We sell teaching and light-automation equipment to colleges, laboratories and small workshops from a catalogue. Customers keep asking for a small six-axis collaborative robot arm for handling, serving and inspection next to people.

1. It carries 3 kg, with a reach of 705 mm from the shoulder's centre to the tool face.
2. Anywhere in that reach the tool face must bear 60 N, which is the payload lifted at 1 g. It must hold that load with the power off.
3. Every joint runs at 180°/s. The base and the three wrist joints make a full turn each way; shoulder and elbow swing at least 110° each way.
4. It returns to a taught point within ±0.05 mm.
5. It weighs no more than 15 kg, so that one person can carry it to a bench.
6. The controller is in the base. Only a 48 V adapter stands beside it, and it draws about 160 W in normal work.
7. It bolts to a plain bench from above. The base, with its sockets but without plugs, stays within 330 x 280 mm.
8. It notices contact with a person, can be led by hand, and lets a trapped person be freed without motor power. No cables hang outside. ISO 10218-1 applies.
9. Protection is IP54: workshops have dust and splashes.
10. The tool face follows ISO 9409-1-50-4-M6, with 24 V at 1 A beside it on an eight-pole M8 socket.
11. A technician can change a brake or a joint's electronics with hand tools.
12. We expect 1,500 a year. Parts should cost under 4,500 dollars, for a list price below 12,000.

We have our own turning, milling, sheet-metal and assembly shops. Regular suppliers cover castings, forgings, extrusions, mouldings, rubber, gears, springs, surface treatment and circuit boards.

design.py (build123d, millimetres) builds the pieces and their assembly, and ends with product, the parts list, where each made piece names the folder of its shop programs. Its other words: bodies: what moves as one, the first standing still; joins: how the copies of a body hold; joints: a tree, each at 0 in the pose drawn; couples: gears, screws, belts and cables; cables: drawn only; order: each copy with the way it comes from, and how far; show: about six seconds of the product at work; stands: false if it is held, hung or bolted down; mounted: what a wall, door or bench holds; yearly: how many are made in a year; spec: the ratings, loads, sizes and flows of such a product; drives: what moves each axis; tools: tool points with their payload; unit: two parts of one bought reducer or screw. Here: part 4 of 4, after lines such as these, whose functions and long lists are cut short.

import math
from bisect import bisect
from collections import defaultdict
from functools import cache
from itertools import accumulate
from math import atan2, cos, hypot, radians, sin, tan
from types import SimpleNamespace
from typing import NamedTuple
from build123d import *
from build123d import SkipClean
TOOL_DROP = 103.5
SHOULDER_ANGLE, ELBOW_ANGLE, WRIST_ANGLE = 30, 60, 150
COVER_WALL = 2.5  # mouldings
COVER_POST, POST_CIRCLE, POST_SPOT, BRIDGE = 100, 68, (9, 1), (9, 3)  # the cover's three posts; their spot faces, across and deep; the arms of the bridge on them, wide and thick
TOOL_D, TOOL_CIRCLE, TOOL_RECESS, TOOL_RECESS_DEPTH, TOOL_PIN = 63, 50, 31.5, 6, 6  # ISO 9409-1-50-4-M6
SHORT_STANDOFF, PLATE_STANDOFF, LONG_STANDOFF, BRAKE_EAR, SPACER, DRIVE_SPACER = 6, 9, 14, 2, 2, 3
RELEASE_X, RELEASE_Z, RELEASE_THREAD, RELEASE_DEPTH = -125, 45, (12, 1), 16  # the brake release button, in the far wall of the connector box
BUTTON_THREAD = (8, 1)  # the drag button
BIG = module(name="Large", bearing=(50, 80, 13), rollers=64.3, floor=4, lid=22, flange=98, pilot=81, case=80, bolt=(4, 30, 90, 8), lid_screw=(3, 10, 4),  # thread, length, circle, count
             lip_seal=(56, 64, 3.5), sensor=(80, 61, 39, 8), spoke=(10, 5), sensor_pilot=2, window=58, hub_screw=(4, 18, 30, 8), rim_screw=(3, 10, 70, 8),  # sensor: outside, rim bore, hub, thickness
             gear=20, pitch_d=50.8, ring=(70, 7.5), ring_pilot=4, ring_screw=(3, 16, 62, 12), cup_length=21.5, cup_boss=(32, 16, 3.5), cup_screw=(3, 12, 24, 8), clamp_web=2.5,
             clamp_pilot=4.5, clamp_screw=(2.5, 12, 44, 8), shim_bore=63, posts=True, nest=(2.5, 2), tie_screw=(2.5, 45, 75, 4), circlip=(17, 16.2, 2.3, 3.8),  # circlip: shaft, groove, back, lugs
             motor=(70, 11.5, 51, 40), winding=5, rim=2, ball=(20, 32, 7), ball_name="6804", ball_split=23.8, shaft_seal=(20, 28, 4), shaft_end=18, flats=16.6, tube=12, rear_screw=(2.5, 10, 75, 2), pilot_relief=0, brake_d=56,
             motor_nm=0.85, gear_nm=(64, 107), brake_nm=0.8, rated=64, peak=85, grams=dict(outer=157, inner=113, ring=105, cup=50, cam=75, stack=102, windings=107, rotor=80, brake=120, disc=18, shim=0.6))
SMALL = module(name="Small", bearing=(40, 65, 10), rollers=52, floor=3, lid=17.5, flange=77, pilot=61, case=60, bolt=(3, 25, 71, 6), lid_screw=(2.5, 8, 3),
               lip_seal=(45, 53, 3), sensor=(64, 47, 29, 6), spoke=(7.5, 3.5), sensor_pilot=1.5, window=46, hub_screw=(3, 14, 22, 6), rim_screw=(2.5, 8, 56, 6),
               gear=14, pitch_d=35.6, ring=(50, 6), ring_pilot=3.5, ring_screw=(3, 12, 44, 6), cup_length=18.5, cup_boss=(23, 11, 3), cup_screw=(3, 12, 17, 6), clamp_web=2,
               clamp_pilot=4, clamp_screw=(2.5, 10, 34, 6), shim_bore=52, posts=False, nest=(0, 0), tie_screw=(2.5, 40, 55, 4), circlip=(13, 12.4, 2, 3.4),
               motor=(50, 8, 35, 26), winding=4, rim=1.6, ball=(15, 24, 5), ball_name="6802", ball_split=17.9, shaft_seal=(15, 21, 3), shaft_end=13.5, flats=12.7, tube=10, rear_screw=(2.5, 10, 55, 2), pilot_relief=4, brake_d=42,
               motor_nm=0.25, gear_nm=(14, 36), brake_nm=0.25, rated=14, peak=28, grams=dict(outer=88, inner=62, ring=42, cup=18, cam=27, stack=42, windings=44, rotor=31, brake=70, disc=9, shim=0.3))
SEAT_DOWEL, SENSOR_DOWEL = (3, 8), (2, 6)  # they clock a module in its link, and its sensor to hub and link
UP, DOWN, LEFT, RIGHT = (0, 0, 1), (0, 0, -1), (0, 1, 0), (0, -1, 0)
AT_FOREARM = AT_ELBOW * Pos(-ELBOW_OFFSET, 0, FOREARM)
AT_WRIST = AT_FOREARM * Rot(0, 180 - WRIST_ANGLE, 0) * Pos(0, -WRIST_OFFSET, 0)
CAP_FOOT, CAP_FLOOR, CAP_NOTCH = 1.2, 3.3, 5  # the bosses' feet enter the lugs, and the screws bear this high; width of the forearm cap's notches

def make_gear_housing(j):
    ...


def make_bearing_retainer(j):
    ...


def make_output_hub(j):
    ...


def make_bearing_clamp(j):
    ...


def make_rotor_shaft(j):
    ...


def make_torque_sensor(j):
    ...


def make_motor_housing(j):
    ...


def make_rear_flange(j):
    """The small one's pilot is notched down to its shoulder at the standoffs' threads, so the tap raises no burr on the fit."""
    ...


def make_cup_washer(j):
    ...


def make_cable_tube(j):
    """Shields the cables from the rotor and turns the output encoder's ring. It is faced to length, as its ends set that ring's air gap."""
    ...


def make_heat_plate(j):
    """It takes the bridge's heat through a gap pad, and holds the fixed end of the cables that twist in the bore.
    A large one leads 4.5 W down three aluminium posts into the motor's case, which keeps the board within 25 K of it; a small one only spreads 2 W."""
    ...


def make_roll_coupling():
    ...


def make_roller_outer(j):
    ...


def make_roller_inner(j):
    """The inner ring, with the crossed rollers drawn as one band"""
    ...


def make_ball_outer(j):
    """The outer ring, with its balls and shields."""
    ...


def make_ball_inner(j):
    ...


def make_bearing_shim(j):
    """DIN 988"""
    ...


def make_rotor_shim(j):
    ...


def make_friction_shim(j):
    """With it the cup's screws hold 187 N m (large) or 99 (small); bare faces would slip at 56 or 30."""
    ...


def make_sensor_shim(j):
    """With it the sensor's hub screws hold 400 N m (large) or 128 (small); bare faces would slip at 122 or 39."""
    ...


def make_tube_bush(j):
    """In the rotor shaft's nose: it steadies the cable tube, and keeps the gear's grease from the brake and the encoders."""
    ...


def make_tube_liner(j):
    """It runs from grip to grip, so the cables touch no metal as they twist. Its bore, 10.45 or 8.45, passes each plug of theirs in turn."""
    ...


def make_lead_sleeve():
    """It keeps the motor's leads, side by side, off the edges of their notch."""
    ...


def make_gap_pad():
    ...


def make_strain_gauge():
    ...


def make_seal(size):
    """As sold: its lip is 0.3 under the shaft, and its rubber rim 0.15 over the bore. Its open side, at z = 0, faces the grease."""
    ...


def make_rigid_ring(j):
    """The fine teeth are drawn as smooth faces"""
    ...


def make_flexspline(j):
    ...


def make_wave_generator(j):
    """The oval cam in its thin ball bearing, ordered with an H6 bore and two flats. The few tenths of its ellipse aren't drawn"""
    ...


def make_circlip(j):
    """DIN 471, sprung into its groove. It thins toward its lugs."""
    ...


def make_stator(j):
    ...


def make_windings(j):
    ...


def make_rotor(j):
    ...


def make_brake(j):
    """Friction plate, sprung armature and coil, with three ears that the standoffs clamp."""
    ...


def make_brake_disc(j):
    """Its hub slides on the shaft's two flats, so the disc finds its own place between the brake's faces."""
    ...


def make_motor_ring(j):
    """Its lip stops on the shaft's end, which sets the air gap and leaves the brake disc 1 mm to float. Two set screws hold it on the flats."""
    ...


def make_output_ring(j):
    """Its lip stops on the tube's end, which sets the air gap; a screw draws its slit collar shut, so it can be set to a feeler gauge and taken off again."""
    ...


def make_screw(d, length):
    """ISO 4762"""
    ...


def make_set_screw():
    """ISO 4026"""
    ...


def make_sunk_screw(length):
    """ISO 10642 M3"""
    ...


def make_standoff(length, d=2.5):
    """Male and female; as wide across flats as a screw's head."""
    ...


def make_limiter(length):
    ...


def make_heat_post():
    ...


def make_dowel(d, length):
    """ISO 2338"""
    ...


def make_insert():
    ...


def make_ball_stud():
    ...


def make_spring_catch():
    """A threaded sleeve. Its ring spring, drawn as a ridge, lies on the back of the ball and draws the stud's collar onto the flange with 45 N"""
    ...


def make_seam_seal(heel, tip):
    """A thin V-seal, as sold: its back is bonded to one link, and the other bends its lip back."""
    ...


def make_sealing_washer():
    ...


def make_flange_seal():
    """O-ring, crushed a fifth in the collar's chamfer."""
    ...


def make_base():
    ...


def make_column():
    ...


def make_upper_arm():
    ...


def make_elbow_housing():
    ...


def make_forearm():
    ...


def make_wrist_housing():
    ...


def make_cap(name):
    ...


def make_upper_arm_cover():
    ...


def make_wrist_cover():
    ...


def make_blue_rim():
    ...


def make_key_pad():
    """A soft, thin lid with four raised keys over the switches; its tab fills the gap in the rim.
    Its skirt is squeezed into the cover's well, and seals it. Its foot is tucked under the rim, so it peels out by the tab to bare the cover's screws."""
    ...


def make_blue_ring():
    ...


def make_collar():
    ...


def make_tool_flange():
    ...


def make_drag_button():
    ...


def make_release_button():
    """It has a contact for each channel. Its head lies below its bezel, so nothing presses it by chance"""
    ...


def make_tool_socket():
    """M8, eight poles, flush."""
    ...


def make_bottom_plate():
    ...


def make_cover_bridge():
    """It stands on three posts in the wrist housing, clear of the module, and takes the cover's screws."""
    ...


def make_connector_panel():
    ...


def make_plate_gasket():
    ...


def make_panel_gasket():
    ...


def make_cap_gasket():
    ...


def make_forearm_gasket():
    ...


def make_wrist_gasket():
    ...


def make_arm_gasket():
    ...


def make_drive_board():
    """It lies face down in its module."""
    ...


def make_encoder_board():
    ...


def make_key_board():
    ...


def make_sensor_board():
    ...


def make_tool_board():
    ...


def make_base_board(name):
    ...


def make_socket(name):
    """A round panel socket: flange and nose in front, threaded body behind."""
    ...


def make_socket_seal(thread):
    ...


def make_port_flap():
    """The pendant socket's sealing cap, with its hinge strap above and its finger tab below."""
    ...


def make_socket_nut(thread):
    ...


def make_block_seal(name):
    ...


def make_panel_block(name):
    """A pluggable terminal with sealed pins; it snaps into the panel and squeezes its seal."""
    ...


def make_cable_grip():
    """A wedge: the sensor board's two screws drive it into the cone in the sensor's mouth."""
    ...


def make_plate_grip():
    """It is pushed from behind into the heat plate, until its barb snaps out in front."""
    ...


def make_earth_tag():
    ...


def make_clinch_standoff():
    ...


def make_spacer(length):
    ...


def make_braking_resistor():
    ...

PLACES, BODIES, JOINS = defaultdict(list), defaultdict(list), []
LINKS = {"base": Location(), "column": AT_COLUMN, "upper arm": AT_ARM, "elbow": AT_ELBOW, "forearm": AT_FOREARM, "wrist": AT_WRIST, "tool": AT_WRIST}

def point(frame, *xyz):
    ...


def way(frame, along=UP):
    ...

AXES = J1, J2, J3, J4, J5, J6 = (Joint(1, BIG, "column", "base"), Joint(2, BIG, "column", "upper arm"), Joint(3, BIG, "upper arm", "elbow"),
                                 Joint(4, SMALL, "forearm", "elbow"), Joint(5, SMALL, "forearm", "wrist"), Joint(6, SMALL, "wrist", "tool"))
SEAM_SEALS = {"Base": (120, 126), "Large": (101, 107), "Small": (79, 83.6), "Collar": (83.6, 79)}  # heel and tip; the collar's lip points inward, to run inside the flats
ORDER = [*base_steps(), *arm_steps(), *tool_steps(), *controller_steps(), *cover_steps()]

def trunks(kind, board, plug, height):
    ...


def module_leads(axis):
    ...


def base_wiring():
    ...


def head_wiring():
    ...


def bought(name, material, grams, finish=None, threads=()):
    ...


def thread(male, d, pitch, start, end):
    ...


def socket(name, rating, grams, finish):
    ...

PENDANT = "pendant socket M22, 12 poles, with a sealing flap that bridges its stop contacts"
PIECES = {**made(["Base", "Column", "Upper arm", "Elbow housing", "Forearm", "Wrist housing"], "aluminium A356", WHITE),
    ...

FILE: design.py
          "Network socket": socket("Network socket", "panel socket RJ45, sealed, M20", 20, "nickel"), "Pendant socket": socket("Pendant socket", PENDANT, 30, "light grey plastic"), "Port flap": bought(PENDANT, "PA6", 5, "#f4f4f2 plastic"),
          **{f"Socket nut M{d}": bought(f"lock nut M{d}x1.5", "brass", 3, "nickel", [thread(False, d, 1.5, 0, -3)]) for d in (16, 20, 22)},
          "Supply inlet": bought("sealed snap-in plug terminal, 3 poles 7.62, 48 V 20 A", "PA6", 8, "green plastic"), "Signal terminal": bought("sealed snap-in plug terminal, 2 x 8 poles 3.5, 24 V 2 A", "PA6", 9, "green plastic"),
          "Braking resistor": bought("braking resistor 6.8 ohm 50 W, 500 W for 1 s, aluminium clad, with thermal cut-out", "aluminium", 32, "gold"),
          "Drag button": bought("sealed momentary push button M8, 24 V 0.1 A", "stainless steel", 4, threads=[thread(True, *BUTTON_THREAD, 0, -12)]),
          "Release button": bought("sealed momentary push button M12, guarded, two contacts, 24 V 0.1 A", "stainless steel", 11, threads=[thread(True, *RELEASE_THREAD, 0, -RELEASE_DEPTH)]),
          "Tool socket": bought("sealed panel socket M8, 8 poles, 24 V 1.5 A", "brass", 6, "nickel", [thread(True, 10, 1, 0, -12)])}


def placed(name, piece):
    return [place * piece for place in PLACES[name]]


if __name__ == "__main__":
    assembly = Compound(children=[
        *placed("Base", make_base()),  # Base
        *placed("Column", make_column()),  # Column
        *placed("Upper arm", make_upper_arm()),  # Upper arm
        *placed("Elbow housing", make_elbow_housing()),  # Elbow housing
        *placed("Forearm", make_forearm()),  # Forearm
        *placed("Wrist housing", make_wrist_housing()),  # Wrist housing
        *placed("Shoulder cap", make_cap("Shoulder")),  # Shoulder cap
        *placed("Elbow cap", make_cap("Elbow")),  # Elbow cap
        *placed("Forearm cap", make_cap("Forearm")),  # Forearm cap
        *placed("Upper arm cover", make_upper_arm_cover()),  # Upper arm cover
        *placed("Wrist cover", make_wrist_cover()),  # Wrist cover
        *placed("Key pad", make_key_pad()),  # Key pad
        *placed("Blue rim", make_blue_rim()),  # Blue rim
        *placed("Blue ring", make_blue_ring()),  # Blue ring
        *placed("Collar", make_collar()),  # Collar
        *placed("Tool flange", make_tool_flange()),  # Tool flange
        *placed("Roll coupling", make_roll_coupling()),  # Roll coupling
        *placed("Bottom plate", make_bottom_plate()),  # Bottom plate
        *placed("Connector panel", make_connector_panel()),  # Connector panel
        *placed("Cover bridge", make_cover_bridge()),  # Cover bridge
        *placed("Plate gasket", make_plate_gasket()),  # Plate gasket
        *placed("Panel gasket", make_panel_gasket()),  # Panel gasket
        *placed("Cap gasket", make_cap_gasket()),  # Cap gasket
        *placed("Forearm gasket", make_forearm_gasket()),  # Forearm gasket
        *placed("Arm gasket", make_arm_gasket()),  # Arm gasket
        *placed("Wrist gasket", make_wrist_gasket()),  # Wrist gasket
        *placed("Drive board", make_drive_board()),  # Drive board
        *placed("Encoder board", make_encoder_board()),  # Encoder board
        *placed("Sensor board", make_sensor_board()),  # Sensor board
        *placed("Tool board", make_tool_board()),  # Tool board
        *placed("Key board", make_key_board()),  # Key board
        *placed("Power board", make_base_board("Power board")),  # Power board
        *placed("Safety board", make_base_board("Safety board")),  # Safety board
        *placed("Main board", make_base_board("Main board")),  # Main board
        *placed("Large gear housing", make_gear_housing(BIG)),  # Large gear housing
        *placed("Large bearing retainer", make_bearing_retainer(BIG)),  # Large bearing retainer
        *placed("Large motor housing", make_motor_housing(BIG)),  # Large motor housing
        *placed("Large rear flange", make_rear_flange(BIG)),  # Large rear flange
        *placed("Large cable tube", make_cable_tube(BIG)),  # Large cable tube
        *placed("Large output hub", make_output_hub(BIG)),  # Large output hub
        *placed("Large bearing clamp", make_bearing_clamp(BIG)),  # Large bearing clamp
        *placed("Large torque sensor", make_torque_sensor(BIG)),  # Large torque sensor
        *placed("Large rotor shaft", make_rotor_shaft(BIG)),  # Large rotor shaft
        *placed("Large cup washer", make_cup_washer(BIG)),  # Large cup washer
        *placed("Large heat plate", make_heat_plate(BIG)),  # Large heat plate
        *placed("Large roller outer ring", make_roller_outer(BIG)),  # Large roller outer ring
        *placed("Large roller inner ring", make_roller_inner(BIG)),  # Large roller inner ring
        *placed("Large bearing outer ring", make_ball_outer(BIG)),  # Large bearing outer ring
        *placed("Large bearing inner ring", make_ball_inner(BIG)),  # Large bearing inner ring
        *placed("Large rigid ring", make_rigid_ring(BIG)),  # Large rigid ring
        *placed("Large flexspline", make_flexspline(BIG)),  # Large flexspline
        *placed("Large wave generator", make_wave_generator(BIG)),  # Large wave generator
        *placed("Large circlip", make_circlip(BIG)),  # Large circlip
        *placed("Large stator", make_stator(BIG)),  # Large stator
        *placed("Large windings", make_windings(BIG)),  # Large windings
        *placed("Large magnet rotor", make_rotor(BIG)),  # Large magnet rotor
        *placed("Large brake", make_brake(BIG)),  # Large brake
        *placed("Large brake disc", make_brake_disc(BIG)),  # Large brake disc
        *placed("Large motor encoder ring", make_motor_ring(BIG)),  # Large motor encoder ring
        *placed("Large output encoder ring", make_output_ring(BIG)),  # Large output encoder ring
        *placed("Large rotor shim", make_rotor_shim(BIG)),  # Large rotor shim
        *placed("Large bearing shim", make_bearing_shim(BIG)),  # Large bearing shim
        *placed("Large friction shim", make_friction_shim(BIG)),  # Large friction shim
        *placed("Large sensor shim", make_sensor_shim(BIG)),  # Large sensor shim
        *placed("Large tube bush", make_tube_bush(BIG)),  # Large tube bush
        *placed("Large tube liner", make_tube_liner(BIG)),  # Large tube liner
        *placed("Large lip seal", make_seal(BIG.lip_seal)),  # Large lip seal
        *placed("Large shaft seal", make_seal(BIG.shaft_seal)),  # Large shaft seal
        *placed("Small gear housing", make_gear_housing(SMALL)),  # Small gear housing
        *placed("Small bearing retainer", make_bearing_retainer(SMALL)),  # Small bearing retainer
        *placed("Small motor housing", make_motor_housing(SMALL)),  # Small motor housing
        *placed("Small rear flange", make_rear_flange(SMALL)),  # Small rear flange
        *placed("Small cable tube", make_cable_tube(SMALL)),  # Small cable tube
        *placed("Small output hub", make_output_hub(SMALL)),  # Small output hub
        *placed("Small bearing clamp", make_bearing_clamp(SMALL)),  # Small bearing clamp
        *placed("Small torque sensor", make_torque_sensor(SMALL)),  # Small torque sensor
        *placed("Small rotor shaft", make_rotor_shaft(SMALL)),  # Small rotor shaft
        *placed("Small cup washer", make_cup_washer(SMALL)),  # Small cup washer
        *placed("Small heat plate", make_heat_plate(SMALL)),  # Small heat plate
        *placed("Small roller outer ring", make_roller_outer(SMALL)),  # Small roller outer ring
        *placed("Small roller inner ring", make_roller_inner(SMALL)),  # Small roller inner ring
        *placed("Small bearing outer ring", make_ball_outer(SMALL)),  # Small bearing outer ring
        *placed("Small bearing inner ring", make_ball_inner(SMALL)),  # Small bearing inner ring
        *placed("Small rigid ring", make_rigid_ring(SMALL)),  # Small rigid ring
        *placed("Small flexspline", make_flexspline(SMALL)),  # Small flexspline
        *placed("Small wave generator", make_wave_generator(SMALL)),  # Small wave generator
        *placed("Small circlip", make_circlip(SMALL)),  # Small circlip
        *placed("Small stator", make_stator(SMALL)),  # Small stator
        *placed("Small windings", make_windings(SMALL)),  # Small windings
        *placed("Small magnet rotor", make_rotor(SMALL)),  # Small magnet rotor
        *placed("Small brake", make_brake(SMALL)),  # Small brake
        *placed("Small brake disc", make_brake_disc(SMALL)),  # Small brake disc
        *placed("Small motor encoder ring", make_motor_ring(SMALL)),  # Small motor encoder ring
        *placed("Small output encoder ring", make_output_ring(SMALL)),  # Small output encoder ring
        *placed("Small rotor shim", make_rotor_shim(SMALL)),  # Small rotor shim
        *placed("Small bearing shim", make_bearing_shim(SMALL)),  # Small bearing shim
        *placed("Small friction shim", make_friction_shim(SMALL)),  # Small friction shim
        *placed("Small sensor shim", make_sensor_shim(SMALL)),  # Small sensor shim
        *placed("Small tube bush", make_tube_bush(SMALL)),  # Small tube bush
        *placed("Small tube liner", make_tube_liner(SMALL)),  # Small tube liner
        *placed("Small lip seal", make_seal(SMALL.lip_seal)),  # Small lip seal
        *placed("Small shaft seal", make_seal(SMALL.shaft_seal)),  # Small shaft seal
        *placed("Base seam seal", make_seam_seal(*SEAM_SEALS["Base"])),  # Base seam seal
        *placed("Large seam seal", make_seam_seal(*SEAM_SEALS["Large"])),  # Large seam seal
        *placed("Small seam seal", make_seam_seal(*SEAM_SEALS["Small"])),  # Small seam seal
        *placed("Collar seam seal", make_seam_seal(*SEAM_SEALS["Collar"])),  # Collar seam seal
        *placed("Socket seal M16", make_socket_seal(16)),  # Socket seal M16
        *placed("Socket seal M20", make_socket_seal(20)),  # Socket seal M20

        *placed("Socket seal M22", make_socket_seal(22)),  # Socket seal M22
        *placed("Supply inlet seal", make_block_seal("Supply inlet")),  # Supply inlet seal
        *placed("Signal terminal seal", make_block_seal("Signal terminal")),  # Signal terminal seal
        *placed("Flange seal", make_flange_seal()),  # Flange seal
        *placed("Sealing washer", make_sealing_washer()),  # Sealing washer
        *placed("Cable grip", make_cable_grip()),  # Cable grip
        *placed("Plate grip", make_plate_grip()),  # Plate grip
        *placed("Gap pad", make_gap_pad()),  # Gap pad
        *placed("Heat post", make_heat_post()),  # Heat post
        *placed("Strain gauge", make_strain_gauge()),  # Strain gauge
        *placed("Lead sleeve", make_lead_sleeve()),  # Lead sleeve
        *placed("Earth tag", make_earth_tag()),  # Earth tag
        *placed("Diagnosis socket", make_socket("Diagnosis socket")),  # Diagnosis socket
        *placed("Stop unit socket", make_socket("Stop unit socket")),  # Stop unit socket
        *placed("Network socket", make_socket("Network socket")),  # Network socket
        *placed("Pendant socket", make_socket("Pendant socket")),  # Pendant socket
        *placed("Socket nut M16", make_socket_nut(16)),  # Socket nut M16
        *placed("Socket nut M20", make_socket_nut(20)),  # Socket nut M20
        *placed("Socket nut M22", make_socket_nut(22)),  # Socket nut M22
        *placed("Supply inlet", make_panel_block("Supply inlet")),  # Supply inlet
        *placed("Signal terminal", make_panel_block("Signal terminal")),  # Signal terminal
        *placed("Port flap", make_port_flap()),  # Port flap
        *placed("Braking resistor", make_braking_resistor()),  # Braking resistor
        *placed("Drag button", make_drag_button()),  # Drag button
        *placed("Release button", make_release_button()),  # Release button
        *placed("Tool socket", make_tool_socket()),  # Tool socket
        *placed("Insert", make_insert()),  # Insert
        *placed("Ball stud", make_ball_stud()),  # Ball stud
        *placed("Spring catch", make_spring_catch()),  # Spring catch
        *placed("Clinch standoff", make_clinch_standoff()),  # Clinch standoff
        *placed("Cap limiter", make_limiter(CAP_FOOT + CAP_FLOOR)),  # Cap limiter
        *placed("Cover limiter", make_limiter(COVER_WALL)),  # Cover limiter
        *placed("Spacer", make_spacer(SPACER)),  # Spacer
        *placed("Drive spacer", make_spacer(DRIVE_SPACER)),  # Drive spacer
        *placed("Short standoff", make_standoff(SHORT_STANDOFF)),  # Short standoff
        *placed("Plate standoff", make_standoff(PLATE_STANDOFF)),  # Plate standoff
        *placed("Long standoff", make_standoff(LONG_STANDOFF)),  # Long standoff
        *placed("Cover post", make_standoff(COVER_POST, 3)),  # Cover post
        *placed("Dowel 3x8", make_dowel(*SEAT_DOWEL)),  # Dowel 3x8
        *placed("Dowel 2x6", make_dowel(*SENSOR_DOWEL)),  # Dowel 2x6
        *placed("Sunk screw M3x8", make_sunk_screw(8)),  # Sunk screw M3x8
        *placed("Sunk screw M3x10", make_sunk_screw(10)),  # Sunk screw M3x10
        *placed("Set screw", make_set_screw()),  # Set screw
        *placed("Screw M1.6x5", make_screw(1.6, 5)),  # Screw M1.6x5
        *placed("Screw M2.5x5", make_screw(2.5, 5)),  # Screw M2.5x5
        *placed("Screw M2.5x8", make_screw(2.5, 8)),  # Screw M2.5x8
        *placed("Screw M2.5x10", make_screw(2.5, 10)),  # Screw M2.5x10
        *placed("Screw M2.5x12", make_screw(2.5, 12)),  # Screw M2.5x12
        *placed("Screw M2.5x40", make_screw(2.5, 40)),  # Screw M2.5x40
        *placed("Screw M2.5x45", make_screw(2.5, 45)),  # Screw M2.5x45
        *placed("Screw M3x5", make_screw(3, 5)),  # Screw M3x5
        *placed("Screw M3x6", make_screw(3, 6)),  # Screw M3x6
        *placed("Screw M3x8", make_screw(3, 8)),  # Screw M3x8
        *placed("Screw M3x10", make_screw(3, 10)),  # Screw M3x10
        *placed("Screw M3x12", make_screw(3, 12)),  # Screw M3x12
        *placed("Screw M3x14", make_screw(3, 14)),  # Screw M3x14
        *placed("Screw M3x16", make_screw(3, 16)),  # Screw M3x16
        *placed("Screw M3x25", make_screw(3, 25)),  # Screw M3x25
        *placed("Screw M3x35", make_screw(3, 35)),  # Screw M3x35
        *placed("Screw M4x18", make_screw(4, 18)),  # Screw M4x18
        *placed("Screw M4x30", make_screw(4, 30)),  # Screw M4x30
    ])

RANGES = [(-360, 360), (-135 - SHOULDER_ANGLE, 130 - SHOULDER_ANGLE), (-175 - ELBOW_ANGLE, 135 - ELBOW_ANGLE), (-360, 360), (-360 - WRIST_ANGLE, 360 - WRIST_ANGLE), (-360, 360)]
HEADINGS = [UP, LEFT, RIGHT, way(AT_FOREARM), RIGHT, way(AT_WRIST, DOWN)]
CHAIN = list(zip(AXES, LINKS, list(LINKS)[1:], HEADINGS, RANGES))
RATIO = 100

product = {
    "name": "Six-axis collaborative arm, 3 kg, controller in the base",
    "yearly": 1500,
    "pieces": PIECES,
    "bodies": dict(BODIES),
    "joins": JOINS,
    "joints": [{"name": axis.name, "type": "hinge", "on": inner, "moves": outer, "at": point(axis.at, 0, 0, 0), "axis": list(heading), "range": list(limits)} for axis, inner, outer, heading, limits in CHAIN]
    + [{"name": axis.rotor, "type": "hinge", "on": axis.housing, "moves": axis.rotor, "at": point(axis.at, 0, 0, axis.j.stack), "axis": list(heading)} for axis, _, _, heading, _ in CHAIN],
    "couples": [{"follows": axis.rotor, "drive": axis.name, "ratio": -RATIO if axis.housing == inner else RATIO, "between": axis.parts["wave generator"] + axis.parts["flexspline"], "unit": True} for axis, inner, *_ in CHAIN],
    # Rated: the motor's lasting torque x 100 x 0.75 (64), or the gear's mean limit (14). Peak: the controller's cap, at 9.6 of the drive board's 11 A (85), or the board's 5.5 A (28), both inside the gear's peak.
    # Each joint is watched on two channels. The drive reads the motor's ring and one gauge bridge, and reports through the main board. The monitor on the encoder board reads
    # the output's ring and the other bridge, and reports on a second bus, straight to the safety board. Both safety controllers compare the two, and stop the arm if they differ or pass a limit.
    # The brakes hold 80 and 25 N m at the joint, and slip at 107 and 33 with the gear's friction; a stop at full speed and load puts 92 N m on the gear of axis 2, inside its peak.
    "drives": [{"joint": axis.name, "by": axis.parts["stator"] + axis.parts["magnet rotor"], "rated": axis.j.rated, "peak": axis.j.peak, "speed": 180, "brake": True} for axis in AXES],
    "tools": [{"on": "Tool flange-1", "at": point(AT_WRIST, 0, 0, -TOOL_DROP), "payload_kg": 3}],
    #   ARM, 48 V 10 A, fuse 12 A: through a precharge resistor and two stop switches in series, to the six bridges, one after the other on the red trunk.
    #   SAFE, 48 V 0.8 A, fuse 2 A: through two stop switches of its own, to the brakes and the gate drivers, on the orange trunk. A motor that feeds back can't hold it up.
    #   LOGIC, 48 V 0.8 A, fuse 2 A: never switched, on the orange trunk, to each drive's 5 V and 3.3 V and the tool board's 24 V 1 A. A stop leaves sensors and gripper alive.
    #   24 V 1 A, fuse 1 A, for the safety board and the main board. The stop and guard loops that leave the robot are fed from it through 470 ohm.
    # Motors: three-phase bridge on the joint's drive board, 7.2 A lasting (axes 1 to 3) or 3.4 A (4 to 6), black leads. The drive derates by its own thermometer and the winding's thermistor (white lead).
    # Brakes: 48 V 0.125 A, fused on the drive board, blue lead, through two switches in series: the drive's and the monitor's. They close without power.
    # Release: with the arm stopped, one axis is chosen on the wrist's keys or the pendant. While the release button is held, its two contacts and the two safety controllers turn SAFE on; ARM stays off.
    # That axis alone opens its brake, with its windings shorted, so under the full load it sinks at about 6.5 degrees a second; its monitor closes the brake above 15. A button that sticks bars the next start.
    # Encoders: both rings are read by the encoder board, 19 bits, grey lead. Torque sensors: two bridges of four gauges, to the sensor board (white), and on to the drive board through the bore (yellow).
    # Bus: main board to each drive board in turn, and last the tool board, green trunk; the second bus is a pair in the orange one. Keys: grey lead to the drive board of axis 6. Drag button and tool socket: tool board.
    # The second bus, the pendant's line and the tool's line are RS-485; each board with a transceiver has a TVS array at the plug.
    # A CR2032 cell on the main board, behind 1 kilohm, keeps the clock and the turn counts; it is changed through the bottom plate. Each drive also stores its count in EEPROM as its brake closes.
    # Stop buttons (in series) and enabling switches: stop unit socket and pendant socket to the safety board, on two channels. Each channel's relay opens one switch of ARM and one of SAFE, and all four are read back.
    # The braking resistor hangs on the power board's chopper, on at 55.5 V and off at 53.7. It takes 453 W; two large axes stopping together at 85 N m give back 401.
    "cables": [*trunks("power", "Power board", "arm", 45), *trunks("bus", "Main board", "arm", 45), *trunks("aux", "Power board", "aux", 49),
               *(lead for axis in AXES for lead in module_leads(axis)), *base_wiring(), *head_wiring()],
    "order": ORDER,
    "show": [{"move": {"axis 1": 50, "axis 2": -45, "axis 3": 20, "axis 5": -65}, "seconds": 1.3},
             {"move": {"axis 6": 180}, "seconds": 1},
             {"move": {"axis 1": -60, "axis 2": 5, "axis 3": -25, "axis 4": 90, "axis 5": -80, "axis 6": -180}, "seconds": 2},
             {"move": {"axis 1": 0, "axis 2": 0, "axis 3": 0, "axis 4": 0, "axis 5": 0, "axis 6": 0}, "seconds": 1.7}],
    "stands": False,
    "mounted": ["Base-1"],
    "spec": {"grams": 15000, "volts": 48, "watts": 160, "ip": 54, "mates": [["Tool flange-1", f"PCD {TOOL_CIRCLE}"]], "loads": [{"on": "Tool flange-1", "newtons": 60}]},  # the payload, lifted at 1 g
}
